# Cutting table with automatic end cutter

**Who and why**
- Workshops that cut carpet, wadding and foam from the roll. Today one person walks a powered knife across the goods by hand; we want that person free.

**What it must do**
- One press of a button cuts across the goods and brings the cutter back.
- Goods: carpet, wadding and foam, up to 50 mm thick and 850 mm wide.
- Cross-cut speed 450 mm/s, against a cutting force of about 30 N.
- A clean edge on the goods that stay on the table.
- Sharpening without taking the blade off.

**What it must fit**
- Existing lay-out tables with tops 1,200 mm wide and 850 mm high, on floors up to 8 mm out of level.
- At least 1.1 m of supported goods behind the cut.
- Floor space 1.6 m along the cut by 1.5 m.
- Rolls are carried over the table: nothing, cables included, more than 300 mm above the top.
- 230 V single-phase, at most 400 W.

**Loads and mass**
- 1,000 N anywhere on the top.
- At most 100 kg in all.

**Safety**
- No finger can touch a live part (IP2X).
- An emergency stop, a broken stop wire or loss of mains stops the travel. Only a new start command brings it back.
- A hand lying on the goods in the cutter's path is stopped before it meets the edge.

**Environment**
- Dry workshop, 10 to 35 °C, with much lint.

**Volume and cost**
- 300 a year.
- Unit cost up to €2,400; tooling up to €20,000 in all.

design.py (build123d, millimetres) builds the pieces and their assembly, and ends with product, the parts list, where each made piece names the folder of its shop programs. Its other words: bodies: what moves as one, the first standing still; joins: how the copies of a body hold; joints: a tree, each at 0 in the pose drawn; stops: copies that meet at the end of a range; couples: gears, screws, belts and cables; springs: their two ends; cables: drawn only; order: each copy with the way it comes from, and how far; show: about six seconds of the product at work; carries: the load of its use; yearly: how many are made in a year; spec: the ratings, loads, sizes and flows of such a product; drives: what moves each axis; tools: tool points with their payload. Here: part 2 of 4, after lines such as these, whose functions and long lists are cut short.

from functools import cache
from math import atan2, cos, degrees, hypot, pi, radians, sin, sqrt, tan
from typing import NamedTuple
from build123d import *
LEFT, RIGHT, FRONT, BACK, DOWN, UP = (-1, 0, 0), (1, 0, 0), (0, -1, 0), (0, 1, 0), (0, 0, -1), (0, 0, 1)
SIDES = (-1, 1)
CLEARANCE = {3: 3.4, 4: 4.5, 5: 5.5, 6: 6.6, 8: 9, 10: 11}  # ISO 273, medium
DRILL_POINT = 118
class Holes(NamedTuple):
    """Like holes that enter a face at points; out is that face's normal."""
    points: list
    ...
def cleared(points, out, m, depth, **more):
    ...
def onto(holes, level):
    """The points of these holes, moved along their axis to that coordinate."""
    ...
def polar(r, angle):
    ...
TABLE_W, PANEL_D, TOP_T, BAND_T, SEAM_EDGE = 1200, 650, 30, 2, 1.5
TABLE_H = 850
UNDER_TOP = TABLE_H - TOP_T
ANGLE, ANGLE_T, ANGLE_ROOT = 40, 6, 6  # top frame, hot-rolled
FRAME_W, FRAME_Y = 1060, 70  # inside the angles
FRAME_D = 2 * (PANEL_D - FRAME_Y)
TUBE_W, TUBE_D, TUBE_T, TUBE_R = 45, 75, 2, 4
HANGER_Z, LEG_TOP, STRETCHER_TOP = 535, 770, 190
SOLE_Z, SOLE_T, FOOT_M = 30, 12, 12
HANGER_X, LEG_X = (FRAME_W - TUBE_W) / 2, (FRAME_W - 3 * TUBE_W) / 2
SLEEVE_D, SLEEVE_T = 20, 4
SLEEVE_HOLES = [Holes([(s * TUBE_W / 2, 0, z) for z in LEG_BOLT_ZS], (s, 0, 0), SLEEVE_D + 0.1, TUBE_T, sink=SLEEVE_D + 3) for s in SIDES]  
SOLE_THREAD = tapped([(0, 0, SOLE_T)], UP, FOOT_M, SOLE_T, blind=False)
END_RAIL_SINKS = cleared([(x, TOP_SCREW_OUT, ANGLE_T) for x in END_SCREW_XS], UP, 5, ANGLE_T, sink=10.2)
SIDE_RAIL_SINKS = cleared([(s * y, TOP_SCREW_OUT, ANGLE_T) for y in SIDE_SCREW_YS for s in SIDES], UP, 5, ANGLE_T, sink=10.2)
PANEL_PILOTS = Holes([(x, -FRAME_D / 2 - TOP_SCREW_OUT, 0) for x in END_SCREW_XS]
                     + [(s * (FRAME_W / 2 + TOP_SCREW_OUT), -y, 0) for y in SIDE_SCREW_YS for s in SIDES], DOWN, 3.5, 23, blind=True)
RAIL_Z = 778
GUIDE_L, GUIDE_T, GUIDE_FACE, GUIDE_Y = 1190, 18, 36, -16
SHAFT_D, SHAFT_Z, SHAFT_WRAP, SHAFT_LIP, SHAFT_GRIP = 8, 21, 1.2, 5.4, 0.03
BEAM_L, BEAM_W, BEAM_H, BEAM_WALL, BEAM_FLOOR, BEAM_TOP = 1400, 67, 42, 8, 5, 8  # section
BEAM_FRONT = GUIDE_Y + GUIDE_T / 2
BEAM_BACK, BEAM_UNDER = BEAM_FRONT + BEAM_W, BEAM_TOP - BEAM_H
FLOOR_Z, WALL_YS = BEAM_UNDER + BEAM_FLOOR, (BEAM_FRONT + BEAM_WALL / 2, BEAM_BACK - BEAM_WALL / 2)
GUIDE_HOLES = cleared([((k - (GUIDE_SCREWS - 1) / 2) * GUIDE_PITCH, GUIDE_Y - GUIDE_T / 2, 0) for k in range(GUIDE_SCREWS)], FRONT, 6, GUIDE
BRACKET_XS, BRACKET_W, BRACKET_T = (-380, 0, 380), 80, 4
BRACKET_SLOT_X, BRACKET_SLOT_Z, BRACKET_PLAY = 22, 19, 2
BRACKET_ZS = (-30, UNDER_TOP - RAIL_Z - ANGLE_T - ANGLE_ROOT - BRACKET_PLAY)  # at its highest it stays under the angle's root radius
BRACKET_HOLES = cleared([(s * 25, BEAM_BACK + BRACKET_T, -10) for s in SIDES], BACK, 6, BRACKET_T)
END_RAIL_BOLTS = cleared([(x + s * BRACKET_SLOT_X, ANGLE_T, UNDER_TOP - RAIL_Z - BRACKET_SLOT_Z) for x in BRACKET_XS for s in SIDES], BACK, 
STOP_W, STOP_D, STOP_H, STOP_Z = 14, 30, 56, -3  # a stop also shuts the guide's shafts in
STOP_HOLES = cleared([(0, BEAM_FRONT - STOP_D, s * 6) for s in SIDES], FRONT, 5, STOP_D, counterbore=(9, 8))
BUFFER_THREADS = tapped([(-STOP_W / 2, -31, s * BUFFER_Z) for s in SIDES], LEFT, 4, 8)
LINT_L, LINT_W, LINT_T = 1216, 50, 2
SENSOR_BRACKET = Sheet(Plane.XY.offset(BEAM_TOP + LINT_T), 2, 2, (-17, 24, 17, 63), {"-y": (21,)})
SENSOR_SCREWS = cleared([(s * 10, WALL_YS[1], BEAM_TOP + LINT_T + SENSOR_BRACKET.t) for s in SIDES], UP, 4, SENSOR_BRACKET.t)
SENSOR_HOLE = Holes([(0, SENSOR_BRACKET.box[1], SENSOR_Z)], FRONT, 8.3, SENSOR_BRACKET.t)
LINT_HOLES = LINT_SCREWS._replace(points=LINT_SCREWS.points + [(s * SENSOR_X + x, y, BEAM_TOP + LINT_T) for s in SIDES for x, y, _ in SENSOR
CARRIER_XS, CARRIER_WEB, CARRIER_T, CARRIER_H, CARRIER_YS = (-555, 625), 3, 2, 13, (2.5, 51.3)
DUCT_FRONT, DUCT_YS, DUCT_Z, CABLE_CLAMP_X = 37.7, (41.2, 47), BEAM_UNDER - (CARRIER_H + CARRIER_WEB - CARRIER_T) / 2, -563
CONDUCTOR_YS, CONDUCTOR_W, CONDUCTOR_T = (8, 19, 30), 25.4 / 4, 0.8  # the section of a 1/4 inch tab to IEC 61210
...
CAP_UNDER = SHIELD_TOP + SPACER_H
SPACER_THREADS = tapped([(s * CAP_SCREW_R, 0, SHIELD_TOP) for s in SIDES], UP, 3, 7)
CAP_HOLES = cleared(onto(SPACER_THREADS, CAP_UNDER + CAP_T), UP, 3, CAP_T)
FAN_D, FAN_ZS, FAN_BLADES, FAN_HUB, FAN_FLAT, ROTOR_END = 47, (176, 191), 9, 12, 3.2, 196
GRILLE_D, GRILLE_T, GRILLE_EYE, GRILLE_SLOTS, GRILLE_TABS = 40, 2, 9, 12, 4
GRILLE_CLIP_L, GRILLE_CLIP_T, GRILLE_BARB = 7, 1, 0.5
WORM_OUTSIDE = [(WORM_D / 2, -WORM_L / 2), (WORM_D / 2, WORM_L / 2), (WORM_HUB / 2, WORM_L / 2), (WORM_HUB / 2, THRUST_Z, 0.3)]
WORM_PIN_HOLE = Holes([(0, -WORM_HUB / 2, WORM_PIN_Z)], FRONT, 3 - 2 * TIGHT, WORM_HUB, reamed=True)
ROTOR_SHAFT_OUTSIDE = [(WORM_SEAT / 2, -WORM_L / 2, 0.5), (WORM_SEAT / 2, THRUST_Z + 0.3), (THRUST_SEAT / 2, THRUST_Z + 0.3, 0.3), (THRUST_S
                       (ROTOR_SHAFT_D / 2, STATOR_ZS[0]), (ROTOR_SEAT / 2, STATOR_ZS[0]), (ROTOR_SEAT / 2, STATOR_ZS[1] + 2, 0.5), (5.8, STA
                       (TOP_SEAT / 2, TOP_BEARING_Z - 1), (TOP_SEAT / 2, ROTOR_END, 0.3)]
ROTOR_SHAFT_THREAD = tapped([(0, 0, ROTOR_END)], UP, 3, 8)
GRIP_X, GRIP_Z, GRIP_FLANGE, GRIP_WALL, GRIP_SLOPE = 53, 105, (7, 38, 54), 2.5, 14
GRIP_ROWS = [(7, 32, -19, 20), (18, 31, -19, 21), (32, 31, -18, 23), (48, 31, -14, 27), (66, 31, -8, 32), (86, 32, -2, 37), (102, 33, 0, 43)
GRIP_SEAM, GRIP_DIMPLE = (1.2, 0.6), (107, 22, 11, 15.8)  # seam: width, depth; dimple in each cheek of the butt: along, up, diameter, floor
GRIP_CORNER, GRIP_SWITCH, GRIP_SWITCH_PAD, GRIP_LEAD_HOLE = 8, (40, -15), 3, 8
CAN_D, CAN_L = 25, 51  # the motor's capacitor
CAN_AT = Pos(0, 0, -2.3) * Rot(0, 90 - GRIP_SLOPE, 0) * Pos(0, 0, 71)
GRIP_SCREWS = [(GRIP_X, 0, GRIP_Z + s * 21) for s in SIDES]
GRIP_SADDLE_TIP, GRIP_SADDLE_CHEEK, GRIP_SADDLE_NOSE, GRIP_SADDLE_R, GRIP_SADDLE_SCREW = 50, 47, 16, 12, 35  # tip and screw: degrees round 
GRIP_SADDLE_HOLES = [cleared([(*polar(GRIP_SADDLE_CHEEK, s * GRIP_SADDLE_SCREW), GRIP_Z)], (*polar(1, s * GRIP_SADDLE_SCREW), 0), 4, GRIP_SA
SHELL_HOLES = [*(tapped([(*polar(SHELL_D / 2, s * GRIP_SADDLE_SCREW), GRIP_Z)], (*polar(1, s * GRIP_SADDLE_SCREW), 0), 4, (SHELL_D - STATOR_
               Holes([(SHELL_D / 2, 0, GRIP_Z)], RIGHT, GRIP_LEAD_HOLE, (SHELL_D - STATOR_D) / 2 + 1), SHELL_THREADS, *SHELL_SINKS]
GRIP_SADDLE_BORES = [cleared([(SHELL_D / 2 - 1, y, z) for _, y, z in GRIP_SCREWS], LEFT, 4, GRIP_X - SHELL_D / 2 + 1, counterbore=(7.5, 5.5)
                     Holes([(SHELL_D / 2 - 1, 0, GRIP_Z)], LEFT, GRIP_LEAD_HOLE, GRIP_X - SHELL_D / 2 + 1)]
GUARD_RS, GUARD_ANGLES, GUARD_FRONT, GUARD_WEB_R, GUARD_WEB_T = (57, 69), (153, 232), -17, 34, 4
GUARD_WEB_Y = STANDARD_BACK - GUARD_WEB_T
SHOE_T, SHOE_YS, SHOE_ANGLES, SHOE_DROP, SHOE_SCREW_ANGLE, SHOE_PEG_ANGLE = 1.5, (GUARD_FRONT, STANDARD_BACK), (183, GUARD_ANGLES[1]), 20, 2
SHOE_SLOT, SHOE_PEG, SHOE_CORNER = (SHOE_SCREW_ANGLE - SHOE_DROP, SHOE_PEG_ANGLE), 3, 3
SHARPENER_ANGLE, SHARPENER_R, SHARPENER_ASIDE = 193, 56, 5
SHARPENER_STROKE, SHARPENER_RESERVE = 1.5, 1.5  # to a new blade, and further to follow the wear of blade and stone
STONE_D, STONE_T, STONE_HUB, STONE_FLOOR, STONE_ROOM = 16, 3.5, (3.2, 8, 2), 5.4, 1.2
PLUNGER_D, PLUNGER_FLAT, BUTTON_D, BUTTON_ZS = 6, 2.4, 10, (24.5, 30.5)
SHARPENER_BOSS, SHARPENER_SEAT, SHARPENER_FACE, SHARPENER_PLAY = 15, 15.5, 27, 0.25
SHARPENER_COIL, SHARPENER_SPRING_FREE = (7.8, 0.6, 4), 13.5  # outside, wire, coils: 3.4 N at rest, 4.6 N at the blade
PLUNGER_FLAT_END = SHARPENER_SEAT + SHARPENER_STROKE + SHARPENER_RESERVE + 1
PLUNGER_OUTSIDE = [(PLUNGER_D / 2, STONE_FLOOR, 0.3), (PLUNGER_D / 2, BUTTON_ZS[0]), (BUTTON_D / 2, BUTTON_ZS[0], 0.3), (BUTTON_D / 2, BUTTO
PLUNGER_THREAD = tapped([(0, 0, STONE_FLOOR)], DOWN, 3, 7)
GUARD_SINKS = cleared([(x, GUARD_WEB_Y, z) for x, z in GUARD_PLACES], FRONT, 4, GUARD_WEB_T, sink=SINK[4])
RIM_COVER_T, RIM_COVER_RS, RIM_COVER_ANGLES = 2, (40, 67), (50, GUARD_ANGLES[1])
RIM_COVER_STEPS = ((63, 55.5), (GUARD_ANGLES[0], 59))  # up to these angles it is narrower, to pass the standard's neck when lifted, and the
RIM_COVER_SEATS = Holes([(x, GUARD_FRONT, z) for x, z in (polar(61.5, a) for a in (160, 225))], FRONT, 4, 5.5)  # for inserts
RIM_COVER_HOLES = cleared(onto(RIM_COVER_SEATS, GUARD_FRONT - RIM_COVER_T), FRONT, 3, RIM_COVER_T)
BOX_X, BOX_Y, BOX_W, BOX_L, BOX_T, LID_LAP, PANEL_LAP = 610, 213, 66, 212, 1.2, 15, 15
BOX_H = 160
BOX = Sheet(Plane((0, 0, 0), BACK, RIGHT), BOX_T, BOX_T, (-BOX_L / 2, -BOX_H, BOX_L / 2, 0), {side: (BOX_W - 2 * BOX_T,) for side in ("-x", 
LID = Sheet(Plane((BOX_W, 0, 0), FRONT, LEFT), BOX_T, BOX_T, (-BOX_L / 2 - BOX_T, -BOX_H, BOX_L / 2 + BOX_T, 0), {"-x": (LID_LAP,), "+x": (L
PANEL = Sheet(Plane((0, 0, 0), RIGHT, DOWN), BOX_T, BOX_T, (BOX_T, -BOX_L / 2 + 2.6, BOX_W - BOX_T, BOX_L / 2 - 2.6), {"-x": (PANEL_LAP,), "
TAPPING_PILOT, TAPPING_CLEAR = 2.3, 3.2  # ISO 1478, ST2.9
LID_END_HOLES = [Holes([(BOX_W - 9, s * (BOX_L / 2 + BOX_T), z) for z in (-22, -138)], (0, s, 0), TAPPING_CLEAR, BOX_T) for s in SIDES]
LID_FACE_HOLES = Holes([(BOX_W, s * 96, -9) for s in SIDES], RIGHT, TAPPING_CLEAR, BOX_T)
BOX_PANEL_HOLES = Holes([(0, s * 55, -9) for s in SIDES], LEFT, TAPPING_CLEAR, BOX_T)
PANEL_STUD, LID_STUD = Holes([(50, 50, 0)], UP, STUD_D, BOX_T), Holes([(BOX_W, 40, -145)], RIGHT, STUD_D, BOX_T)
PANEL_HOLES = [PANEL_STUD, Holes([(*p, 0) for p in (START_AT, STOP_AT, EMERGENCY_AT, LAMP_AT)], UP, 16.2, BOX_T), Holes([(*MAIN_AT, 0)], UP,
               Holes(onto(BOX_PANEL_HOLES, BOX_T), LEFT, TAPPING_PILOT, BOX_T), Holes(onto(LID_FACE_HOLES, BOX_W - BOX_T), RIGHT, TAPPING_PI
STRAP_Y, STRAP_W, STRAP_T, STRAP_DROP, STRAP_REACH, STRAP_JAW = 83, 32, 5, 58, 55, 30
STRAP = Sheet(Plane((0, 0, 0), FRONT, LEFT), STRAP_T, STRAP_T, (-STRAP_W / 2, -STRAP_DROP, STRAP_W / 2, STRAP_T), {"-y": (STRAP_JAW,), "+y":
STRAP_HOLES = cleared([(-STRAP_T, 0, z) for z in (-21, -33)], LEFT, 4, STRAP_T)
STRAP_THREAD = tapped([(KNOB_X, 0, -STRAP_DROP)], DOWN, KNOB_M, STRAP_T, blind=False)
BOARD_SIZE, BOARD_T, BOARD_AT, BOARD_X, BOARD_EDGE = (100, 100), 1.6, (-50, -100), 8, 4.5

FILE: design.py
BOARD_HOLES = Holes([(sx * (BOARD_SIZE[0] / 2 - BOARD_EDGE), sy * (BOARD_SIZE[1] / 2 - BOARD_EDGE), BOARD_T) for sx in SIDES for sy in SIDES], UP, 3.2, BOARD_T)
SIGNAL_ROW, MAINS_ROW = 43, -23
PLUG_SERIES = {"PH": (2, 6), "XH": (2.5, 6), "VH": (3.96, 10), "GMSTB": (7.62, 12)}  # JST and Phoenix: pitch, and the height at which the wires end
# Supply, lamp, emergency stop and mode switch each have a socket of their own kind. The last two use its outer ways, which no narrower plug can bridge
BOARD_PLUGS = {  # x, y, the nets on its pins and its series
    "start": (-36, SIGNAL_ROW, ("READY", "START"), "XH"), "stop": (-27, SIGNAL_ROW, ("SAFE", "READY"), "XH"), "lamp": (-18, SIGNAL_ROW, ("+24V", "LAMP_LOW"), "PH"),
    "emergency": (-9, SIGNAL_ROW, ("+24V", None, "SAFE"), "PH"), "coil": (1.5, SIGNAL_ROW, ("READY", "ARMED", "CONTACTOR_LOW"), "XH"), "supply": (12, SIGNAL_ROW, ("+24V", "GND"), "VH"),
    "home": (22.5, SIGNAL_ROW, ("TRAVEL", "HOME", "GND"), "XH"), "far": (34, SIGNAL_ROW, ("TRAVEL", "FAR", "GND"), "XH"), "mode": (42, 34, ("ARMED", None, None, "TRAVEL"), "PH"),
    "mains": (-29, MAINS_ROW, ("L", "N"), "GMSTB"), "rail": (-6, MAINS_ROW, ("L_BLADE", None, "N"), "GMSTB"), "motor": (24, MAINS_ROW, ("BRAKE", "L_CUT", "L_RETURN", "N"), "GMSTB")}
MODE_HOLE = Holes([(36, BOX_L / 2, -50)], BACK, 6.2, BOX_T)
SUPPLY_SIZE, SUPPLY_AT, SUPPLY_PITCH = (28, 51, 62.5), (33, -88), 39
CONTACTOR_SIZE, CONTACTOR_AT, CONTACTOR_PITCH = (44, 34, 50), (83, -94), 60
CAPACITOR_SIZE, CAPACITOR_AT, LUG_T = (18, 38, 28), (26, -140), 1.5
INLET_SIZE, INLET_AT, INLET_PITCH, INLET_PLAY = (27, 30, 31), (26, -137), 36, 0.2
STANDOFF_HOLES = Holes([(0, BOARD_AT[0] + x, BOARD_AT[1] + y) for x, y, _ in BOARD_HOLES.points], LEFT, 4.2, BOX_T)
SUPPLY_HOLES = cleared([(0, SUPPLY_AT[0], SUPPLY_AT[1] + s * SUPPLY_PITCH / 2) for s in SIDES], LEFT, 3, BOX_T)
INSIDE_HOLES = cleared([*((0, CONTACTOR_AT[0], CONTACTOR_AT[1] + s * CONTACTOR_PITCH / 2) for s in SIDES), (0, CAPACITOR_AT[0] + CAPACITOR_SIZE[1] / 2 + 6, CAPACITOR_AT[1])], LEFT, 4, BOX_T)
EARTH_HOLE = cleared([(0, 66, -146)], LEFT, 4, BOX_T)
BOX_STRAP_HOLES = cleared([(0, s * STRAP_Y, z) for s in SIDES for _, _, z in STRAP_HOLES.points], LEFT, 4, BOX_T)
BOX_GLANDS = Holes([(52, y, -BOX_H) for y in (-84, -56, -28)], DOWN, 12.3, BOX_T)
INLET_HOLES = cleared([(INLET_AT[0] + s * INLET_PITCH / 2, BOX_L / 2, INLET_AT[1]) for s in SIDES], BACK, 3, BOX_T)
BOX_HOLES = [BOX_PANEL_HOLES, STANDOFF_HOLES, SUPPLY_HOLES, INSIDE_HOLES, EARTH_HOLE, BOX_STRAP_HOLES, BOX_GLANDS, INLET_HOLES, MODE_HOLE,
             *(Holes(onto(h, h.out[1] * BOX_L / 2), h.out, TAPPING_PILOT, BOX_T) for h in LID_END_HOLES)]

# ---- The work: a carpet with a strip half cut off
CARPET_XS, CARPET_D, CARPET_T, CARPET_PARTS_X, OFFCUT_W = (-510, 497), 420, 8, -32, 36
OFFCUT_PATH = [(-75, -27, 0, 90), (-55, -29, 0, 84), (-35, -35, 0, 74), (-14, -47, 0, 64), (6, -61, 0, 58), (24, -74, -9, 54), (41, -80, -32, 50), (55, -82, -64, 47),
               (70, -82, -108, 44), (85, -82, -165, 42), (101, -82, -255, 40), (113, -82, -370, 40)]  # x, y, drop, direction of its width

# ---- Where the groups stand
RAIL = Pos(0, 0, RAIL_Z)
DRIVE, RETURN, CARRIAGE = RAIL * Pos(DRIVE_X, 0, 0), RAIL * Pos(RETURN_X, 0, 0), RAIL * Pos(CARRIAGE_X, 0, 0)
IDLER = RETURN * Pos(IDLER_X, PULLEY_Y, BELT_Z)
KNIFE = Pos(CARRIAGE_X - BLADE_AHEAD, 0, BLADE_Z)
HEAD = KNIFE * Rot(0, LEAN, 0)
SPINDLE, MOTOR = HEAD * Rot(-90, 0, 0), HEAD * Pos(-WORM_OFFSET, WORM_Y, 0)
GRIP = MOTOR * Pos(GRIP_X, 0, GRIP_Z)
SHARPENER_AXIS = (Rot(0, -SHARPENER_ANGLE, 0) * Pos(SHARPENER_R, BLADE_FRONT - (SHARPENER_R - BLADE_D / 2) * tan(radians(BLADE_BEVEL)), SHARPENER_ASIDE)
                  * Rot(0, 0, -BLADE_BEVEL) * Rot(-90, 0, 0))
CONTROL = Pos(BOX_X, BOX_Y, TABLE_H)


# ======== Features that many pieces share
STANDING, HANGING = (Align.CENTER, Align.CENTER, Align.MIN), (Align.CENTER, Align.CENTER, Align.MAX)


def at(point, out=UP):
    return Plane(point, z_dir=out).location


def seats(holes, lift=0):
    """Where the screws of these holes sit, lift above the face."""
    return [at(Vector(p) + Vector(holes.out) * lift, holes.out) for p in holes.points]


def across_x(x):
    """Sketch plane at x with y to the right and z up; it faces +x."""
    return Plane.YZ.offset(x)


def across_y(y):
    """Sketch plane at y with x to the right and z up; it faces -y."""
    return Plane.XZ.offset(-y)


def round_blade(points, angles, mode=Mode.ADD):
    """Revolves a section (r, y) about the blade's axis; angles count from x toward z."""
    x, z = polar(1, angles[0])
    revolve(outline(points, Plane((0, 0, 0), (x, 0, z), (-z, 0, x))), Axis((0, 0, 0), FRONT), angles[1] - angles[0], mode=mode)


def block(xs, ys, zs, mode=Mode.ADD):
    with Locations((sum(xs) / 2, sum(ys) / 2, sum(zs) / 2)):
        Box(abs(xs[1] - xs[0]), abs(ys[1] - ys[0]), abs(zs[1] - zs[0]), mode=mode)


def rod(d, z0, z1, mode=Mode.ADD):
    with Locations((0, 0, (z0 + z1) / 2)):
        Cylinder(d / 2, abs(z1 - z0), mode=mode)


def drill(*groups):
    """Cuts these holes into the piece that is being built."""
    for holes in groups:
        with Locations(*seats(holes)):
            Cylinder(holes.d / 2, holes.depth, align=HANGING, mode=Mode.SUBTRACT)
            if holes.sink:
                Cone(holes.d / 2, holes.sink / 2, (holes.sink - holes.d) / 2, align=HANGING, mode=Mode.SUBTRACT)
            if holes.counterbore:
                Cylinder(holes.counterbore[0] / 2, holes.counterbore[1], align=HANGING, mode=Mode.SUBTRACT)
            if holes.blind:
                Cylinder(holes.drill_d / 2, holes.drill_depth, align=HANGING, mode=Mode.SUBTRACT)
                with Locations((0, 0, -holes.drill_depth)):
                    Cone(0, holes.drill_d / 2, holes.drill_d / 2 / tan(radians(DRILL_POINT / 2)), align=HANGING, mode=Mode.SUBTRACT)


def outline(points, plane=Plane.XY):
    """A sketch through points; a third number rounds that corner."""
    with BuildSketch() as sketch:
        Polygon(*[p[:2] for p in points], align=None)
        for x, y, radius in (p for p in points if len(p) > 2):
            fillet(sketch.vertices().sort_by_distance((x, y, 0))[0], radius)
    face = sketch.face()
    return plane * (face if face.normal_at().Z > 0 else -face)


def lathe_section(outside, inside=()):
    """The corners (r, z) of a turned piece's half section; a third number chamfers that corner."""
    inside = list(inside) or [(0, outside[0][1])]
    if inside[-1][0] == 0:
        inside.append((0, outside[-1][1]))
    loop, corners = [*outside, *inside[::-1]], []
    for before, corner, after in zip([loop[-1], *loop], loop, [*loop[1:], loop[0]]):
        here = Vector(corner[:2])
        corners += [here + (Vector(p[:2]) - here).normalized() * corner[2] for p in (before, after)] if len(corner) > 2 else [here]
    return [(c.X, c.Y) for c in corners]


def turn(outside, inside=(), mode=Mode.ADD):
    revolve(outline(lathe_section(outside, inside), Plane.XZ), Axis.Z, mode=mode)


def fold(sheet):
    """Adds the base and the flanges of a folded piece."""
    t, r, (x0, y0, x1, y1) = sheet.t, sheet.r, sheet.flat
    extrude(outline([(x0, y0), (x1, y0), (x1, y1), (x0, y1)], sheet.plane), t)
    for side, (height, *_) in sheet.flanges.items():
        along_y, out, up = "x" in side, -1 if "-" in side else 1, 1 if height > 0 else -1
        root, (start, end) = dict(zip(("-x", "-y", "+x", "+y"), sheet.flat))[side], sheet.span(side)
        ears, level = sheet.ears(side), t * (up < 0)

        def spot(u, v, w):
            return sheet.plane.from_local_coords((root + out * u, v, level + up * w) if along_y else (v, root + out * u, level + up * w))

        section = Face(Wire.make_polygon([spot(0, start, 0), spot(0, end, 0), spot(0, end, t), spot(0, start, t)]))
        hinge = (spot(1, 0, 0) - spot(0, 0, 0)).cross(spot(0, 0, 1) - spot(0, 0, 0))
        revolve(section, Axis(spot(0, start, r + t), hinge), 90)
        wall = Face(Wire.make_polygon([spot(r, v, w) for v, w in ((start - ears[0], r + t), (end + ears[1], r + t), (end + ears[1], abs(height)), (start - ears[0], abs(height)))]))
        extrude(wall, t, dir=spot(1, 0, 0) - spot(0, 0, 0))


def box_tube(w, d, t, r, plane):
    with BuildSketch(plane) as section:
        RectangleRounded(w, d, r)
        RectangleRounded(w - 2 * t, d - 2 * t, r - t, mode=Mode.SUBTRACT)
    return section.sketch


# ======== Table
def make_table_panel():
    with BuildPart() as panel:
        block((BAND_T - TABLE_W / 2, TABLE_W / 2 - BAND_T), (BAND_T - PANEL_D, 0), (0, TOP_T))
        chamfer(panel.edges().filter_by(Axis.X).group_by(Axis.Z)[-1].sort_by(Axis.Y)[-1], SEAM_EDGE)
        drill(PANEL_PILOTS)
    return panel.part


def edge_band(length):
    with BuildPart() as band:
        Box(length, BAND_T, TOP_T)
    return band.part


def make_end_band():
    return edge_band(TABLE_W)


def make_side_band():
    return edge_band(PANEL_D - BAND_T)


def frame_angle(length, *holes):
    """An angle with mitred ends; length is measured at its heel."""
    with BuildPart() as angle:  # its root is drawn sharp
        extrude(outline([(0, 0), (ANGLE, 0), (ANGLE, ANGLE_T), (ANGLE_T, ANGLE_T), (ANGLE_T, ANGLE), (0, ANGLE)], Plane.YZ), length / 2 + ANGLE, both=True)
        extrude(outline([(-length / 2, 0), (length / 2, 0), (length / 2 + ANGLE, ANGLE), (-length / 2 - ANGLE, ANGLE)]), ANGLE, mode=Mode.INTERSECT)
        drill(*holes)
    return angle.part


def make_end_rail():
    return frame_angle(FRAME_W, END_RAIL_SINKS, END_RAIL_BOLTS)


def make_side_rail():
    return frame_angle(FRAME_D, SIDE_RAIL_SINKS)


def cross_tube(length):
    with BuildPart() as tube:
        extrude(box_tube(TUBE_D, TUBE_W, TUBE_T, TUBE_R, Plane.YZ), length / 2, both=True)
    return tube.part


def make_bearer():
    return cross_tube(FRAME_W)


def make_stretcher():
    return cross_tube(2 * LEG_X - TUBE_W)


def upright_tube(z0, z1):
    with BuildPart() as tube:
        extrude(box_tube(TUBE_W, TUBE_D, TUBE_T, TUBE_R, Plane.XY.offset(z0)), z1 - z0)
        drill(*SLEEVE_HOLES)
    return tube.part


def make_hanger():
    return upright_tube(HANGER_Z, UNDER_TOP)


def make_leg():
    return upright_tube(SOLE_Z + SOLE_T, LEG_TOP)


def make_leg_sleeve():
    """Welded across a leg, it keeps the bolt from crushing the tube."""
    with BuildPart() as sleeve:
        rod(SLEEVE_D, -TUBE_W, 0)
        Hole(SLEEVE_D / 2 - SLEEVE_T)
    return sleeve.part


def make_sole_plate():
    with BuildPart() as sole:
        with BuildSketch():
            RectangleRounded(TUBE_W, TUBE_D, TUBE_R)
        extrude(amount=SOLE_T)
        drill(SOLE_THREAD)
    return sole.part


# ======== Rail
def make_rail_bracket():
    with BuildPart() as bracket:
        with BuildSketch(across_y(BEAM_BACK + BRACKET_T)):
            with Locations((0, sum(BRACKET_ZS) / 2)):
                RectangleRounded(BRACKET_W, BRACKET_ZS[1] - BRACKET_ZS[0], 5)
            with Locations(*[(s * BRACKET_SLOT_X, BRACKET_SLOT_Z) for s in SIDES]):
                SlotCenterToCenter(2 * BRACKET_PLAY, CLEARANCE[6], rotation=90, mode=Mode.SUBTRACT)
        extrude(amount=BRACKET_T)
        drill(BRACKET_HOLES)
    return bracket.part


def beam_section():
    """A channel, open upward, in which the belt runs."""
    inner = (BEAM_FRONT + BEAM_WALL, BEAM_BACK - BEAM_WALL)
    return outline([(BEAM_FRONT, BEAM_UNDER, 0.5), (BEAM_BACK, BEAM_UNDER, 0.5), (BEAM_BACK, BEAM_TOP, 0.5), (inner[1], BEAM_TOP, 0.5), (inner[1], FLOOR_Z, 1),
                    (inner[0], FLOOR_Z, 1), (inner[0], BEAM_TOP, 0.5), (BEAM_FRONT, BEAM_TOP, 0.5)])


def make_beam():
    with BuildPart() as beam:
        extrude(Plane.YZ * beam_section(), BEAM_L / 2, both=True)
        drill(*BEAM_HOLES)
    return beam.part


def guide_outline(gap=0):
    half, face, lip, tip = GUIDE_T / 2 + gap, GUIDE_FACE / 2 + gap / 2, SHAFT_LIP + gap / 2, SHAFT_Z + SHAFT_WRAP + gap
    return outline([(GUIDE_Y + y, z) for y, z in ((half, face), (lip, tip), (-lip, tip), (-half, face), (-half, -face), (-lip, -tip), (lip, -tip), (half, -face))])


def guide_section():
    """A bar whose edges grip the two shafts."""
    with BuildSketch() as section:
        add(guide_outline())
        with Locations(*[(GUIDE_Y, s * SHAFT_Z) for s in SIDES]):
            Circle((SHAFT_D - SHAFT_GRIP) / 2, mode=Mode.SUBTRACT)
    return section.face()


def make_guide():
    with BuildPart() as guide:
        extrude(Plane.YZ * guide_section(), GUIDE_L / 2, both=True)
        drill(GUIDE_HOLES)
    return guide.part


def make_guide_shaft():
    with BuildPart() as shaft:
        Cylinder(SHAFT_D / 2, GUIDE_L, rotation=(0, 90, 0))
    return shaft.part


def carrier_section():
    """Three deep, narrow slots, open downward, which keep fingers from the conductors, and a duct behind them."""
    web, under, (front, back) = BEAM_UNDER - CARRIER_WEB, BEAM_UNDER - CARRIER_H, CARRIER_YS
    with BuildSketch() as section:
        add(outline([(BEAM_FRONT, BEAM_UNDER), (BEAM_FRONT, web), (front, web), (front, under), (back, under), (back, web), (BEAM_BACK, web), (BEAM_BACK, BEAM_UNDER)]))
        with Locations(*[(y, web) for y in CONDUCTOR_YS]):
            Rectangle(*CONDUCTOR_POCKET, align=(Align.CENTER, Align.MAX), mode=Mode.SUBTRACT)
            Rectangle(CONDUCTOR_MOUTH, CARRIER_H, align=(Align.CENTER, Align.MAX), mode=Mode.SUBTRACT)
        with Locations(*[(y + CONDUCTOR_PITCH / 2, under) for y in CONDUCTOR_YS[:-1]]):
            Rectangle(*CARRIER_GROOVE, align=(Align.CENTER, Align.MIN), mode=Mode.SUBTRACT)
        with Locations((DUCT_FRONT, web)):
            Rectangle(back - CARRIER_T - DUCT_FRONT, CARRIER_H - CARRIER_WEB - CARRIER_T, align=(Align.MIN, Align.MAX), mode=Mode.SUBTRACT)
    return section.face()


def make_conductor_carrier():
    with BuildPart() as carrier:
        extrude(across_x(CARRIER_XS[0]) * carrier_section(), CARRIER_XS[1] - CARRIER_XS[0], dir=RIGHT)
        drill(CARRIER_HOLES, DUCT_OUTLET)
    return carrier.part


def make_carrier_cap():
    """It shuts the slots at their free end."""
    with BuildPart() as cap:
        block((CARRIER_XS[0] - CARRIER_T, CARRIER_XS[0]), (CARRIER_YS[0], DUCT_FRONT - CARRIER_T), (BEAM_UNDER - CARRIER_H, BEAM_UNDER))
    return cap.part


def make_conductor():
    """Its end stands out inside the return housing, as the tab for its feed."""
    with BuildPart() as conductor:
        block(CONDUCTOR_XS, (-CONDUCTOR_W / 2, CONDUCTOR_W / 2), (0, CONDUCTOR_T))
    return conductor.part


def make_lint_cover():
    with BuildPart() as cover:
        block((-LINT_L / 2, LINT_L / 2), (BEAM_BACK - LINT_W, BEAM_BACK), (BEAM_TOP, BEAM_TOP + LINT_T))
        drill(LINT_HOLES)
    return cover.part


def make_end_stop():
    with BuildPart() as stop:
        with BuildSketch(across_y(BEAM_FRONT)):
            RectangleRounded(STOP_W, STOP_H, 1)
        extrude(amount=STOP_D)
        drill(STOP_HOLES, BUFFER_THREADS)
    return stop.part


def make_sensor_bracket():
    with BuildPart() as bracket:
        fold(SENSOR_BRACKET)
        drill(SENSOR_SCREWS, SENSOR_HOLE)
    return bracket.part


def make_drive_plate():
    with BuildPart() as plate:
        with BuildSketch(Plane.XY.offset(GEARHEAD_Z)):
            with Locations((0, (DRIVE_FRONT + HOUSING_T + BEAM_BACK) / 2)):
                RectangleRounded(DRIVE_W - 2 * HOUSING_T, BEAM_BACK - DRIVE_FRONT - HOUSING_T, 2)
            with Locations((0, PULLEY_Y)):
                Circle(OUTPUT_BOSS / 2, mode=Mode.SUBTRACT)
        extrude(amount=DRIVE_PLATE_T)
        drill(GEARHEAD_THREADS, DRIVE_PLATE_SINKS, DRIVE_PLATE_THREADS)
    return plate.part


def make_drive_cover():
    with BuildPart() as cover:
        fold(DRIVE_COVER)
        drill(DRIVE_COVER_END, DRIVE_COVER_REAR)
    return cover.part


def make_return_cover():
    with BuildPart() as cover:
        fold(RETURN_COVER)
        drill(RETURN_COVER_HOLES, COVER_STUD)
    return cover.part


def make_return_tray():
    with BuildPart() as tray:
        fold(TRAY)
        drill(TRAY_HOLES, RETURN_COVER_HOLES, TRAY_GLANDS, STRIP_HOLES, TRAY_STUD)
    return tray.part


def make_tension_slide():
    with BuildPart() as slide:
        fold(SLIDE)
        with BuildSketch(SLIDE.plane):
            with Locations(*[p[:2] for p in SLIDE_SLOTS.points]):
                SlotCenterToCenter(2 * SLIDE_PLAY, SLIDE_SLOTS.d)
        extrude(amount=SLIDE_T, mode=Mode.SUBTRACT)
        drill(SLIDE_PIN_THREAD, SLIDE_JACK_THREAD)
    return slide.part


def make_jack_plate():
    with BuildPart() as plate:
        with BuildSketch(Plane.YZ):
            with Locations((sum(WALL_YS) / 2, BELT_Z)):
                RectangleRounded(*JACK_PLATE, 3)
        extrude(amount=JACK_T)
        drill(JACK_HOLE, JACK_PLATE_HOLES)
    return plate.part


def make_idler():
    with BuildPart() as idler:
        turn(IDLER_OUTSIDE, IDLER_INSIDE)
    return idler.part


def make_idler_pin():
    with BuildPart() as pin:
        turn(IDLER_PIN_OUTSIDE)
        Hole(IDLER_PIN_BORE / 2)
    return pin.part


# ======== Carriage
def make_carriage_plate():
    with BuildPart() as plate:
        with BuildSketch(across_y(PLATE_BACK)):
            with Locations((0, sum(PLATE_ZS) / 2)):
                RectangleRounded(PLATE_W, PLATE_ZS[1] - PLATE_ZS[0], PLATE_R)
        extrude(amount=PLATE_T)
        drill(*PLATE_HOLES)
    return plate.part


def make_roller_pin():
    """A driver in the slot at its tip holds it while the nut is tightened."""
    with BuildPart() as pin:
        turn(PIN_OUTSIDE)
        block((-PIN_HEAD, PIN_HEAD), (-PIN_SLOT / 2, PIN_SLOT / 2), (-PIN_L, PIN_SLOT_DEPTH - PIN_L), Mode.SUBTRACT)
    return pin.part

def make_roller_bush():
    with BuildPart() as bush:
        turn(BUSH_OUTSIDE)
        Hole(ROLLER_BORE / 2)
    return bush.part


def make_eccentric_bush():
    """Turned by its hexagon, it sets a lower roller against the shaft."""
    with BuildPart() as bush:
        turn(BUSH_OUTSIDE)
        with BuildSketch():
            RegularPolygon(BUSH_FLANGE / 2, 6, major_radius=False)
        extrude(amount=BUSH_H - 1)
        with Locations((-ECCENTRIC, 0, 0)):
            Hole(ROLLER_BORE / 2)
    return bush.part


def wiper_sheet(t, gap, hole):
    """A plate round the guide, gap clear of the shafts."""
    with BuildPart() as wiper:
        with BuildSketch():
            with Locations(((PLATE_FRONT - 1 + WIPER_BACK) / 2, 0)):
                RectangleRounded(WIPER_BACK - PLATE_FRONT + 1, WIPER_H, 2)
            add(guide_outline(0.5 + gap / 2), mode=Mode.SUBTRACT)
            with Locations(*[(GUIDE_Y, s * SHAFT_Z) for s in SIDES]):
                Circle(SHAFT_D / 2 + gap, mode=Mode.SUBTRACT)
            with Locations(*[p[1:] for p in WIPER_THREADS[0].points]):
                Circle(hole / 2, mode=Mode.SUBTRACT)
        extrude(amount=t)
    return wiper.part


def make_wiper():
    return wiper_sheet(FELT_T, 0, WIPER_SPACER)


def make_wiper_plate():
    return wiper_sheet(WIPER_T, WIPER_GAP, CLEARANCE[3])


def make_belt_finger():
    """It reaches over the guide to the belt, and is what the end switches see."""
    with BuildPart() as finger:
        fold(FINGER)
        drill(FINGER_THREADS, CLAMP_THREADS)
    return finger.part


def make_belt_clamp():
    """Its grooves take five teeth of each end of the belt."""
    with BuildPart() as clamp:
        with BuildSketch(across_y(BELT_IN + CLAMP_T)):
            with Locations((0, BELT_Z)):
                RectangleRounded(FINGER_W, CLAMP_H, 2)
        extrude(amount=CLAMP_T + BELT_T)
        block((-FINGER_W, FINGER_W), (BELT_IN - BELT_T, BELT_IN), (BELT_Z - CLAMP_CHANNEL / 2, BELT_Z + CLAMP_CHANNEL / 2), Mode.SUBTRACT)
        with BuildSketch(across_y(BELT_IN + CLAMP_GROOVE_DEPTH)):
            with Locations((0, BELT_Z)), GridLocations(BELT_PITCH, 0, CLAMP_GROOVES, 1):
                SlotCenterToCenter(CLAMP_GROOVE_L, CLAMP_GROOVE, rotation=90)
        extrude(amount=CLAMP_GROOVE_DEPTH + BELT_T, mode=Mode.SUBTRACT)
        drill(CLAMP_HOLES)
    return clamp.part


def make_collector():
    with BuildPart() as collector:
        with BuildSketch(Plane.XY.offset(PLATE_ZS[0] - COLLECTOR_H)):
            with Locations((0, (PLATE_FRONT + COLLECTOR_BACK) / 2)):
                RectangleRounded(COLLECTOR_W, COLLECTOR_BACK - PLATE_FRONT, COLLECTOR_R)
        extrude(amount=COLLECTOR_H)
        drill(COLLECTOR_SCREWS, BRUSH_POCKETS, PIGTAIL_HOLES, *GALLERIES)
    return collector.part


def coil_spring(outer, wire, length):  # drawn as the room that its coils take
    with BuildPart() as spring:
        rod(outer, 0, length)
        Hole(outer / 2 - wire)
    return spring.part


def make_brush_spring():
    return coil_spring(*BRUSH_COIL[:2], BRUSH_SPRING)


def make_post():
    """It sets the head's height, and the head's lead runs inside it."""
    with BuildPart() as post:
        extrude(box_tube(POST_W, POST_D, POST_T, POST_R, Plane((0, POST_Y, POST_ZS[0]))), POST_ZS[1] - POST_ZS[0])
        drill(POST_SCREWS, POST_LEAD_HOLE)
    return post.part


def make_post_clamp():
    with BuildPart() as clamp:
        with BuildSketch(across_y(PLATE_FRONT - SADDLE_GAP)):
            with Locations((0, sum(SADDLE_ZS) / 2)):
                RectangleRounded(SADDLE_W, SADDLE_ZS[1] - SADDLE_ZS[0], 3)
        extrude(amount=SADDLE_D - SADDLE_GAP)
        block((-SADDLE_CHANNEL / 2, SADDLE_CHANNEL / 2), (PLATE_FRONT - POST_D, PLATE_FRONT), SADDLE_ZS, Mode.SUBTRACT)
        drill(SADDLE_HOLES)
    return clamp.part


# ======== Knife
def make_foot():
    """Its ramp lifts the overhanging cloth to the counter blade."""
    with BuildPart() as foot:
        extrude(outline(FOOT_OUTLINE, Plane.XY.offset(FOOT_Z)), FOOT_TOP - FOOT_Z)
        extrude(outline([(FOOT_NOSE, FOOT_TOP), (FOOT_NOSE, FOOT_TOP - FOOT_RAMP[0] * tan(radians(FOOT_RAMP[1]))), (FOOT_NOSE + FOOT_RAMP[0], FOOT_TOP)], across_y(0)), -PLATE_FRONT + POST_D, mode=Mode.SUBTRACT)
        with BuildSketch(Plane((BLADE_AHEAD, SPIGOT_Y, FOOT_Z))):
            RectangleRounded(*SPIGOT[:2], 1.5)
        extrude(amount=-SPIGOT[2])
        drill(*FOOT_HOLES)
    return foot.part


def make_counter_blade():
    t, slope, (x, y) = COUNTER_T, radians(COUNTER_BEND), foot_back(FOOT_NOSE)
    with BuildPart() as counter:
        extrude(outline([(x, y), (COUNTER_BEND_X, COUNTER_Y, COUNTER_BEND_R + t), (0, COUNTER_Y), (0, COUNTER_Y + t),
                         (COUNTER_BEND_X + t * tan(slope / 2), COUNTER_Y + t, COUNTER_BEND_R), (x, y + t / cos(slope))]), FOOT_Z)
        extrude(outline(COUNTER_OUTLINE, across_y(0)), -NECK_FRONT, mode=Mode.INTERSECT)
        with Locations(*seats(COUNTER_THREADS)):
            Hole(CLEARANCE[3] / 2)
    return counter.part


def lead_arc(start, end):
    """The lead's way round the blade, between two angles."""
    with BuildLine() as way_round:
        CenterArc((0, 0), LEAD_R, start, end - start)
    return way_round.wire()


def lead_line():
    """The lead's way across the web to the gear case."""
    with BuildLine() as way_across:
        FilletPolyline(*LEAD_PATH, radius=LEAD_BEND)
    return way_across.wire()


def lead_band(path, width):
    with BuildSketch() as band:
        with BuildLine():
            add(path)
            offset(amount=width / 2)
        make_face()
    return band.face()


def standard_outline():
    """A crescent from the foot's pad up to a web round the spindle."""
    inner, outer = NECK_RS
    with BuildSketch() as sketch:
        Circle(outer)
        Circle(inner, mode=Mode.SUBTRACT)
        add(outline([(NECK_START, FOOT_Z), (2 * outer, FOOT_Z), (2 * outer, NECK_TOP), (NECK_START, NECK_TOP)]), mode=Mode.INTERSECT)
        add(outline([(FOOT_PAD_X, FOOT_Z, 2), (FOOT_HEEL, FOOT_Z, 2), (FOOT_HEEL, FOOT_PAD_TOP), (FOOT_PAD_X, FOOT_PAD_TOP, 2)]))
        add(outline([(STANDARD_NOSE, STANDARD_UNDER, 5), (inner, STANDARD_UNDER), (sqrt(outer ** 2 - NECK_TOP ** 2), NECK_TOP), (*upright(26, STANDARD_TOP), 20),
                     (*upright(-13, STANDARD_TOP), 5), upright(-13, 0), (STANDARD_NOSE, 0)]))
        Circle(STANDARD_HUB, mode=Mode.SUBTRACT)
    return sketch.face()


def neck_relief():
    """Where the neck's back lies clear of the kept goods: behind the ridge, and on the pad."""
    reach = NECK_RS[1] + 5
    with BuildSketch() as relief:
        add(outline([(-reach, -reach), (reach, -reach), (reach, STANDARD_UNDER), (0, STANDARD_UNDER), (0, FOOT_PAD_TOP), (-reach, FOOT_PAD_TOP)]))
        Circle(RIDGE_R, mode=Mode.SUBTRACT)
        add(outline([(-reach, -reach), (reach, -reach), (reach, FOOT_PAD_TOP), (-reach, FOOT_PAD_TOP)]))
        fillet(relief.vertices().sort_by_distance((RIDGE_R, STANDARD_UNDER, 0))[0], RIDGE_FILLET)
    return relief.face()


def bevel_round_blade(r, tip, top, slope, angles):
    """It runs out in a cone at each end."""
    height = top - tip
    half = abs(height) / tan(radians(slope))
    round_blade([(r, tip), (r - half, top), (r + half, top)], angles, Mode.SUBTRACT)
    with Locations(*[at((x, tip, z), (0, height, 0)) for x, z in (polar(r, angle) for angle in angles)]):
        Cone(0, half, abs(height), align=STANDING, mode=Mode.SUBTRACT)


def make_standard():
    """It follows the blade through the cut and carries the head; its nose turns the offcut aside."""
    span = (-2 * NECK_RS[1], 2 * NECK_RS[1])
    with BuildPart() as standard:
        extrude(across_y(STANDARD_BACK) * standard_outline(), STANDARD_BACK - NECK_FRONT, dir=FRONT)
        round_blade([(0, NECK_FRONT), (NECK_RS[0], NECK_FRONT), (NECK_RS[0], STANDARD_FRONT), (0, STANDARD_FRONT)], (0, 360), Mode.SUBTRACT)
        block(span, (NECK_FRONT, STANDARD_FRONT), (NECK_TOP, span[1]), Mode.SUBTRACT)
        block(span, (NOSE_YS[1], STANDARD_BACK), (span[0], STANDARD_UNDER), Mode.SUBTRACT)
        extrude(across_y(NECK_BACK) * neck_relief(), NOSE_YS[1] - NECK_BACK, dir=BACK, mode=Mode.SUBTRACT)
        bevel_round_blade(*NOSE_BEVEL)
        bevel_round_blade(*RIDGE_BEVEL)
        for path, width, floor in ((lead_arc(*LEAD_ANGLES[:2]), LEAD_SLOT, NECK_FRONT), (lead_arc(*LEAD_ANGLES[1:]), LEAD_GROOVE, LEAD_FLOORS[0]), (lead_line(), LEAD_GROOVE, LEAD_FLOORS[1])):
            extrude(across_y(floor) * lead_band(path, width), STANDARD_BACK - floor, dir=BACK, mode=Mode.SUBTRACT)
        drill(STANDARD_SINKS, STANDARD_FOOT_HOLES, LEAD_COVER_THREAD)
    return standard.part


def lead_cover_outline(stretch=0):
    """Seen from the front; in the flat, its upper leg lies further up by stretch."""
    (left, right), bend = LEAD_COVER_XS, LEAD_COVER_STEP - LEAD_COVER_R
    with BuildSketch() as sketch:
        Circle(NECK_RS[1] - 0.3)
        Circle(RIDGE_R + 0.4, mode=Mode.SUBTRACT)
        add(outline([(0, FOOT_PAD_TOP - 2), (NECK_RS[1], FOOT_PAD_TOP - 2), (NECK_RS[1], bend - 0.3), (0, bend - 0.3)]), mode=Mode.INTERSECT)
        add(outline([(FOOT_PAD_X + 1, FOOT_Z + 0.3, 2), (FOOT_HEEL - 1, FOOT_Z + 0.3, 2), (FOOT_HEEL - 1, FOOT_PAD_TOP - 0.4), (FOOT_PAD_X + 1, FOOT_PAD_TOP - 0.4, 2)]))
        add(outline([(left, bend - 3), (right - 2, bend - 3), (right, bend - 0.5), (right, STANDARD_UNDER + stretch), (left, STANDARD_UNDER + stretch)]))
        with Locations((0, stretch)):
            add(outline(LEAD_COVER_UPPER))
            with Locations(*[(x, z) for x, _, z in LEAD_COVER_THREAD.points]):
                Circle(CLEARANCE[3] / 2, mode=Mode.SUBTRACT)
        with Locations(*[(x, z) for x, _, z in FOOT_THREADS.points]):
            Circle(CLEARANCE[5] / 2, mode=Mode.SUBTRACT)
    return sketch.face()


def make_lead_cover():
    """It shuts the groove from pad to gear case. The foot's screws hold its lower end, and a screw of its own the upper."""
    t, r, step, reach = LEAD_COVER_T, LEAD_COVER_R, LEAD_COVER_STEP, NECK_RS[1] + 5
    with BuildPart() as cover:
        extrude(outline([(NECK_BACK, -reach), (NECK_BACK, step + t, r + t), (STANDARD_BACK, step + t, r), (STANDARD_BACK, reach),
                         (STANDARD_BACK + t, reach), (STANDARD_BACK + t, step, r + t), (NECK_BACK + t, step, r), (NECK_BACK + t, -reach)], Plane.YZ), reach, both=True)
        extrude(across_y(0) * lead_cover_outline(), -NECK_FRONT, dir=FRONT, mode=Mode.INTERSECT)
    return cover.part


def blade_bore():
    with BuildSketch() as bore:
        Circle(BLADE_BORE / 2)
        Rectangle(BLADE_BORE + 1, BLADE_FLATS + 0.2, mode=Mode.INTERSECT)
    return bore.face()


def make_blade():
    land = BLADE_D / 2 - BLADE_T / tan(radians(BLADE_BEVEL))
    with BuildPart() as blade:
        turn([(BLADE_D / 2, 0), (land, BLADE_T)])
        extrude(blade_bore(), BLADE_T, mode=Mode.SUBTRACT)
    return blade.part


def make_blade_nut():
    """Run on by its knurled rim, and tightened by its hexagon."""
    with BuildPart() as nut:
        turn(NUT_OUTSIDE, NUT_INSIDE)
        with BuildSketch(Plane.XY.offset(NUT_FLANGE)):
            Circle(NUT_D / 2)
            RegularPolygon(NUT_AF / 2, 6, major_radius=False, mode=Mode.SUBTRACT)
        extrude(amount=NUT_H, mode=Mode.SUBTRACT)
    return nut.part


def make_blade_shaft():
    with BuildPart() as shaft:
        turn(SPINDLE_OUTSIDE)
        for s in SIDES:
            block((-BLADE_BORE, BLADE_BORE), (s * BLADE_FLATS / 2, s * BLADE_BORE), (SPINDLE_PILOT, BLADE_BACK), Mode.SUBTRACT)
        with BuildSketch(Plane((B6000[0] / 2, 0, WORM_Y), UP, RIGHT)):
            SlotOverall(WHEEL_KEY[1], WHEEL_KEY[0])
        extrude(amount=-KEY_SUNK * WHEEL_KEY[0], mode=Mode.SUBTRACT)
        drill(SOCKET_PILOT)
        hexagon(SPINDLE_SOCKET[0], SPINDLE_NOSE, SPINDLE_NOSE + SPINDLE_SOCKET[1], Mode.SUBTRACT)
    return shaft.part


def make_worm():
    depth = (WORM_D - WORM_ROOT) / 2 + 0.3
    mouth = WORM_GROOVE_TIP / 2 + depth * tan(radians(WORM_FLANK))
    with BuildPart() as groove:
        sweep(outline([(WORM_ROOT / 2, -WORM_GROOVE_TIP / 2), (WORM_ROOT / 2 + depth, -mouth), (WORM_ROOT / 2 + depth, mouth), (WORM_ROOT / 2, WORM_GROOVE_TIP / 2)], Plane.XZ),
              Helix(WORM_LEAD, WORM_LEAD, WORM_OFFSET - WHEEL_PITCH_D / 2, mode=Mode.PRIVATE), is_frenet=True)
    with BuildPart() as worm:
        turn(WORM_OUTSIDE)
        for start in range(WORM_STARTS):
            for z in (-WORM_LEAD, 0):
                add(Pos(0, 0, z) * Rot(0, 0, start * 360 / WORM_STARTS) * groove.part, mode=Mode.SUBTRACT)
        Hole(WORM_BORE / 2)
        drill(WORM_PIN_HOLE)
    return worm.part


def make_gear_case():
    """Its sloping underside squeezes thick goods down as they pass."""
    with BuildPart() as case:
        extrude(outline(CASE_OUTLINE, across_y(CASE_BACK)), CASE_BACK - STANDARD_BACK)
        wheel_y = FRONT_BEARING_Y + B6000[2]
        revolve(outline(lathe_section([(SEAL[1] / 2, STANDARD_BACK), (SEAL[1] / 2, FRONT_BEARING_Y), (SEAT_6000, FRONT_BEARING_Y), (SEAT_6000, wheel_y),
                                       (WHEEL_BORE / 2, wheel_y), (WHEEL_BORE / 2, CASE_BACK - 0.5), (WHEEL_BORE / 2 + 0.5, CASE_BACK)])), Axis.Y, mode=Mode.SUBTRACT)
        with Locations((-WORM_OFFSET, WORM_Y, 0)):
            rod(WORM_BORE_D, WORM_BORE_Z, CASE_TOP, Mode.SUBTRACT)
        drill(Holes([(-WORM_OFFSET, WORM_Y, CASE_TOP)], UP, B6001[1], CASE_TOP - THRUST_Z, sink=B6001[1] + 1), *CASE_HOLES)
    return case.part


def make_gear_cover():
    with BuildPart() as cover:
        turn(GEAR_COVER_OUTSIDE, GEAR_COVER_INSIDE)
        drill(GEAR_COVER_HOLES)
    return cover.part


def on_rim(angle, lift=0):
    """A seat on the guard's rim, under the shoe's slot."""
    x, z = polar(1, angle)
    return at((x * (GUARD_RS[1] + lift), sum(SHOE_YS) / 2, z * (GUARD_RS[1] + lift)), (x, 0, z))


def make_guard():
    """A crescent before the blade's leading edge, with a peg and an insert for its shoe, and the sharpener's boss."""
    stone_at, front = SHARPENER_AXIS.position, -SHARPENER_RESERVE - 0.5
    with BuildPart() as guard:
        round_blade([(GUARD_WEB_R, STANDARD_BACK), (GUARD_WEB_R, GUARD_WEB_Y), (GUARD_RS[0], GUARD_WEB_Y), (GUARD_RS[0], GUARD_FRONT, 1), (GUARD_RS[1], GUARD_FRONT, 4), (GUARD_RS[1], STANDARD_BACK, 2)], GUARD_ANGLES)
        with Locations(on_rim(SHOE_PEG_ANGLE)):
            rod(SHOE_PEG, -1, SHOE_T - 0.2)
        with Locations(on_rim(SHOE_SCREW_ANGLE)):
            rod(4, -5.5, 0, Mode.SUBTRACT)
        with Locations(SHARPENER_AXIS):
            rod(SHARPENER_BOSS, STONE_FLOOR, SHARPENER_FACE)
            rod(STONE_D + STONE_ROOM, front, STONE_FLOOR, Mode.SUBTRACT)
            rod(CLEARANCE[6], GUARD_FRONT - BLADE_FRONT - 3, front, Mode.SUBTRACT)  # for the stone's screw
            rod(BUTTON_D + SHARPENER_PLAY, SHARPENER_SEAT, SHARPENER_FACE, Mode.SUBTRACT)
        with Locations(at((stone_at.X, GUARD_WEB_Y, stone_at.Z), FRONT)):
            rod(STONE_D + 2 * STONE_ROOM, 0, GUARD_WEB_Y - GUARD_FRONT - 1.7, Mode.SUBTRACT)
        with BuildSketch(Plane(SHARPENER_AXIS)):
            Circle((PLUNGER_D + SHARPENER_PLAY) / 2)
            with Locations((PLUNGER_FLAT + SHARPENER_PLAY / 2, 0)):
                Rectangle(PLUNGER_D, PLUNGER_D, align=(Align.MIN, Align.CENTER), mode=Mode.SUBTRACT)
        extrude(amount=SHARPENER_SEAT, mode=Mode.SUBTRACT)
        drill(GUARD_SINKS, RIM_COVER_SEATS)
    return guard.part


def make_rim_cover():
    """It stands before the blade's rim, and comes off for a blade change."""
    (inner, outer), back, front = RIM_COVER_RS, GUARD_FRONT, GUARD_FRONT - RIM_COVER_T
    with BuildPart() as cover:
        round_blade([(inner, front), (outer, front), (outer, back), (inner, back)], RIM_COVER_ANGLES)
        for end, r in RIM_COVER_STEPS:
            round_blade([(r, front - 1), (outer + 1, front - 1), (outer + 1, back + 1), (r, back + 1)], (RIM_COVER_ANGLES[0] - 5, end), Mode.SUBTRACT)
        drill(RIM_COVER_HOLES)
    return cover.part


def make_guard_shoe():
    """It stops a finger that lies on the goods ahead of the blade."""
    inner, outer, y, half = GUARD_RS[1], GUARD_RS[1] + SHOE_T, sum(SHOE_YS) / 2, CLEARANCE[3] / 2
    with BuildPart() as shoe:
        round_blade([(inner, SHOE_YS[0]), (outer, SHOE_YS[0]), (outer, SHOE_YS[1]), (inner, SHOE_YS[1])], SHOE_ANGLES)
        fillet(shoe.edges().sort_by(SortBy.LENGTH)[:4], SHOE_CORNER)
        round_blade([(inner - 1, y - half), (outer + 1, y - half), (outer + 1, y + half), (inner - 1, y + half)], SHOE_SLOT, Mode.SUBTRACT)
        with Locations(*[on_rim(angle) for angle in SHOE_SLOT]):
            rod(2 * half, -1, SHOE_T + 1, Mode.SUBTRACT)
    return shoe.part


def make_sharpener_plunger():
    """Its flat keeps it from turning with the stone."""
    with BuildPart() as plunger:
        turn(PLUNGER_OUTSIDE)
        block((PLUNGER_FLAT, PLUNGER_D), (-PLUNGER_D, PLUNGER_D), (STONE_FLOOR, PLUNGER_FLAT_END), Mode.SUBTRACT)
        drill(PLUNGER_THREAD)
    return plunger.part


def make_sharpener_spring():
    return coil_spring(*SHARPENER_COIL[:2], BUTTON_ZS[0] - SHARPENER_SEAT)


# ======== Blade motor and grip
def make_end_bell():
    with BuildPart() as bell:
        turn(BELL_OUTSIDE, BELL_INSIDE)
        drill(*BELL_HOLES, BELL_SINKS)
    return bell.part


def make_motor_shell():
    with BuildPart() as shell:
        turn(SHELL_OUTSIDE, SHELL_INSIDE)
        drill(*SHELL_HOLES)
    return shell.part


def make_top_shield():
    with BuildPart() as shield:
        turn(SHIELD_OUTSIDE, SHIELD_INSIDE)
        drill(*SHIELD_THREADS, SPACER_THREADS)
    return shield.part


def make_motor_shaft():
    with BuildPart() as shaft:
        turn(ROTOR_SHAFT_OUTSIDE)
        block((FAN_FLAT, B608[0]), (-B608[0], B608[0]), (FAN_ZS[0], ROTOR_END), Mode.SUBTRACT)
        drill(WORM_PIN_HOLE, ROTOR_SHAFT_THREAD)
    return shaft.part


def make_fan():
    with BuildPart() as fan:
        rod(FAN_D, FAN_ZS[0], FAN_ZS[0] + 1.5)
        rod(FAN_HUB, TOP_BEARING_Z + B608[2] + 0.3, ROTOR_END + 0.2)
        rod(B608[0] + 0.3, TOP_BEARING_Z, FAN_ZS[0], Mode.SUBTRACT)
        with BuildSketch(Plane.XY.offset(FAN_ZS[0])):
            with PolarLocations(FAN_D / 2 - 7, FAN_BLADES):
                Rectangle(13, 1.4)
        extrude(amount=FAN_ZS[1] - FAN_ZS[0])
        with BuildSketch(Plane.XY.offset(FAN_ZS[0])):
            Circle(B608[0] / 2 + 0.1)
            with Locations((FAN_FLAT + 0.1, 0)):
                Rectangle(B608[0], B608[0], align=(Align.MIN, Align.CENTER), mode=Mode.SUBTRACT)
        extrude(amount=ROTOR_END + 1 - FAN_ZS[0], mode=Mode.SUBTRACT)
    return fan.part


def make_fan_cap():
    top, inside = CAP_UNDER + CAP_T, CAP_D / 2 - CAP_T
    with BuildPart() as cap:
        revolve(outline([(CAP_HOLE / 2, top), (CAP_D / 2, top, CAP_R), (CAP_D / 2, CAP_RIM), (inside, CAP_RIM), (inside, CAP_UNDER, CAP_R - CAP_T), (CAP_HOLE / 2, CAP_UNDER)], Plane.XZ), Axis.Z)
        drill(CAP_HOLES)
    return cap.part

def make_grille():
    """Its four hairpin clips snap into the cap; z counts from the cap's top."""
    neck, catch, leg = CAP_HOLE / 2 - 0.2, -CAP_T - 0.2, GRILLE_CLIP_T
    stem, barb, bottom = neck - 2 * leg - 1.7, CAP_HOLE / 2 + GRILLE_BARB, -GRILLE_CLIP_L
    with BuildPart() as grille:
        revolve(outline([(stem, 0), (stem, bottom), (neck - leg, bottom), (barb, catch - 0.5), (barb, catch), (neck, catch), (neck, -0.6), (neck - leg, -0.6), (neck - leg, catch - 1.5),
                         (stem + 2 * leg, bottom + leg), (stem + leg, bottom + leg), (stem + leg, 0)], Plane.XZ), Axis.Z)
        with BuildSketch():
            with PolarLocations(neck, GRILLE_TABS):
                Rectangle(10, 5)
        extrude(amount=bottom, mode=Mode.INTERSECT)
        turn([(GRILLE_D / 2, 0), (GRILLE_D / 2, GRILLE_T, 1)], [(GRILLE_EYE / 2, 0), (GRILLE_EYE / 2, GRILLE_T)])
        with BuildSketch():
            with PolarLocations(11, GRILLE_SLOTS, 180 / GRILLE_SLOTS):
                SlotOverall(7.5, 2.6)
        extrude(amount=GRILLE_T, mode=Mode.SUBTRACT)
    return grille.part


def grip_saddle_section():
    """It wraps round the shell and gives the grip a flat face."""
    half = GRIP_FLANGE[1] / 2
    with BuildSketch() as section:
        Circle(GRIP_SADDLE_CHEEK)
        add(outline([(0, 0), polar(2 * SHELL_D, -GRIP_SADDLE_TIP), polar(2 * SHELL_D, GRIP_SADDLE_TIP)]), mode=Mode.INTERSECT)
        with Locations((GRIP_X, 0)):
            Rectangle(GRIP_X - SHELL_D / 4, 2 * half, align=(Align.MAX, Align.CENTER))
        Circle(SHELL_D / 2, mode=Mode.SUBTRACT)
    return section.face()


def grip_saddle_side():
    tip, half = polar(SHELL_D / 2, GRIP_SADDLE_TIP)[0] + 0.5, GRIP_FLANGE[2] / 2 + 1
    root = tip + half - GRIP_SADDLE_NOSE
    return outline([(GRIP_X + 1, GRIP_Z - half), (GRIP_X + 1, GRIP_Z + half), (root, GRIP_Z + half), (tip, GRIP_Z + GRIP_SADDLE_NOSE, GRIP_SADDLE_R),
                    (tip, GRIP_Z - GRIP_SADDLE_NOSE, GRIP_SADDLE_R), (root, GRIP_Z - half)])


def make_grip_saddle():
    with BuildPart() as saddle:
        extrude(Plane.XY.offset(GRIP_Z) * grip_saddle_section(), GRIP_FLANGE[2] / 2, both=True)
        extrude(across_y(SHELL_D / 2) * grip_saddle_side(), SHELL_D, dir=FRONT, mode=Mode.INTERSECT)
        drill(*GRIP_SADDLE_HOLES, *GRIP_SADDLE_BORES)
    return saddle.part


def grip_sections(rows, wall=0):
    return [outline([(sy * (w / 2 - wall), z, GRIP_CORNER - wall) for sy, z in ((-1, z0 + wall), (1, z0 + wall), (1, z1 - wall), (-1, z1 - wall))], across_x(x)) for x, w, z0, z1 in rows]


def make_grip():
    """Hollow, for the head's switch and its capacitor; x counts from the saddle's face."""
    t, w, h = GRIP_FLANGE
    with BuildPart() as grip:
        with BuildSketch(Plane.YZ):
            RectangleRounded(w, h, 4)
        extrude(amount=t)
        loft(grip_sections(GRIP_ROWS[:-1]))
        loft(grip_sections(GRIP_ROWS[-2:]), ruled=True)
        with BuildPart(mode=Mode.SUBTRACT):
            block((t + 1, GRIP_ROWS[-2][0] - 1), (-GRIP_SEAM[0] / 2, GRIP_SEAM[0] / 2), (-h, h))
            loft(grip_sections(GRIP_ROWS[:-1], GRIP_SEAM[1]), mode=Mode.SUBTRACT)
        along, height, d, floor = GRIP_DIMPLE
        with Locations(*[at((along, s * floor, height), (0, s, 0)) for s in SIDES]):
            rod(d, 0, GRIP_WALL, Mode.SUBTRACT)
        mouth = (t, GRIP_ROWS[0][1], -18, 18)
        loft(grip_sections([mouth, *GRIP_ROWS[1:-1]], GRIP_WALL), mode=Mode.SUBTRACT)
        extrude(grip_sections([mouth], GRIP_WALL)[0], -t, mode=Mode.SUBTRACT)
        with Locations(CAN_AT):
            rod(CAN_D + 0.4, 0, CAN_L, Mode.SUBTRACT)
        x, z = GRIP_SWITCH
        block((x - 8, x + 9), (-6, 6), (z - GRIP_SWITCH_PAD, z + GRIP_SWITCH_PAD))
        block((x - 8, x + 7), (-4.5, 4.5), (z, z + 5), Mode.SUBTRACT)
        drill(Holes([(x, 0, z - GRIP_SWITCH_PAD)], DOWN, 6.4, GRIP_SWITCH_PAD), Holes([(0, y, z - GRIP_Z) for _, y, z in GRIP_SCREWS], LEFT, 5, 6.5))
    return grip.part


# ======== Control box
def make_box():
    with BuildPart() as box:
        fold(BOX)
        drill(*BOX_HOLES)
        with BuildSketch(across_y(BOX_L / 2)):
            with Locations(INLET_AT):
                Rectangle(INLET_SIZE[0] + 2 * INLET_PLAY, INLET_SIZE[2] + 2 * INLET_PLAY)
        extrude(amount=BOX_T, mode=Mode.SUBTRACT)
    return box.part


def make_box_lid():
    with BuildPart() as lid:
        fold(LID)
        drill(LID_FACE_HOLES, *LID_END_HOLES, LID_STUD)
    return lid.part


def make_box_panel():
    with BuildPart() as panel:
        fold(PANEL)
        drill(*PANEL_HOLES)
    return panel.part


def make_box_strap():
    """A clamp that hangs the box on the table's edge."""
    with BuildPart() as strap:
        fold(STRAP)
        drill(STRAP_HOLES, STRAP_THREAD)
    return strap.part


def make_control_board():
    with BuildPart() as board:
        Box(*BOARD_SIZE, BOARD_T, align=STANDING)
        drill(BOARD_HOLES)
    return board.part


# ======== Bought parts. A screw's origin is under its head, or at its top if it is sunk or headless; nuts, washers and rings stand on z = 0
KEY_AF = {3: 2.5, 4: 3, 5: 4, 6: 5}
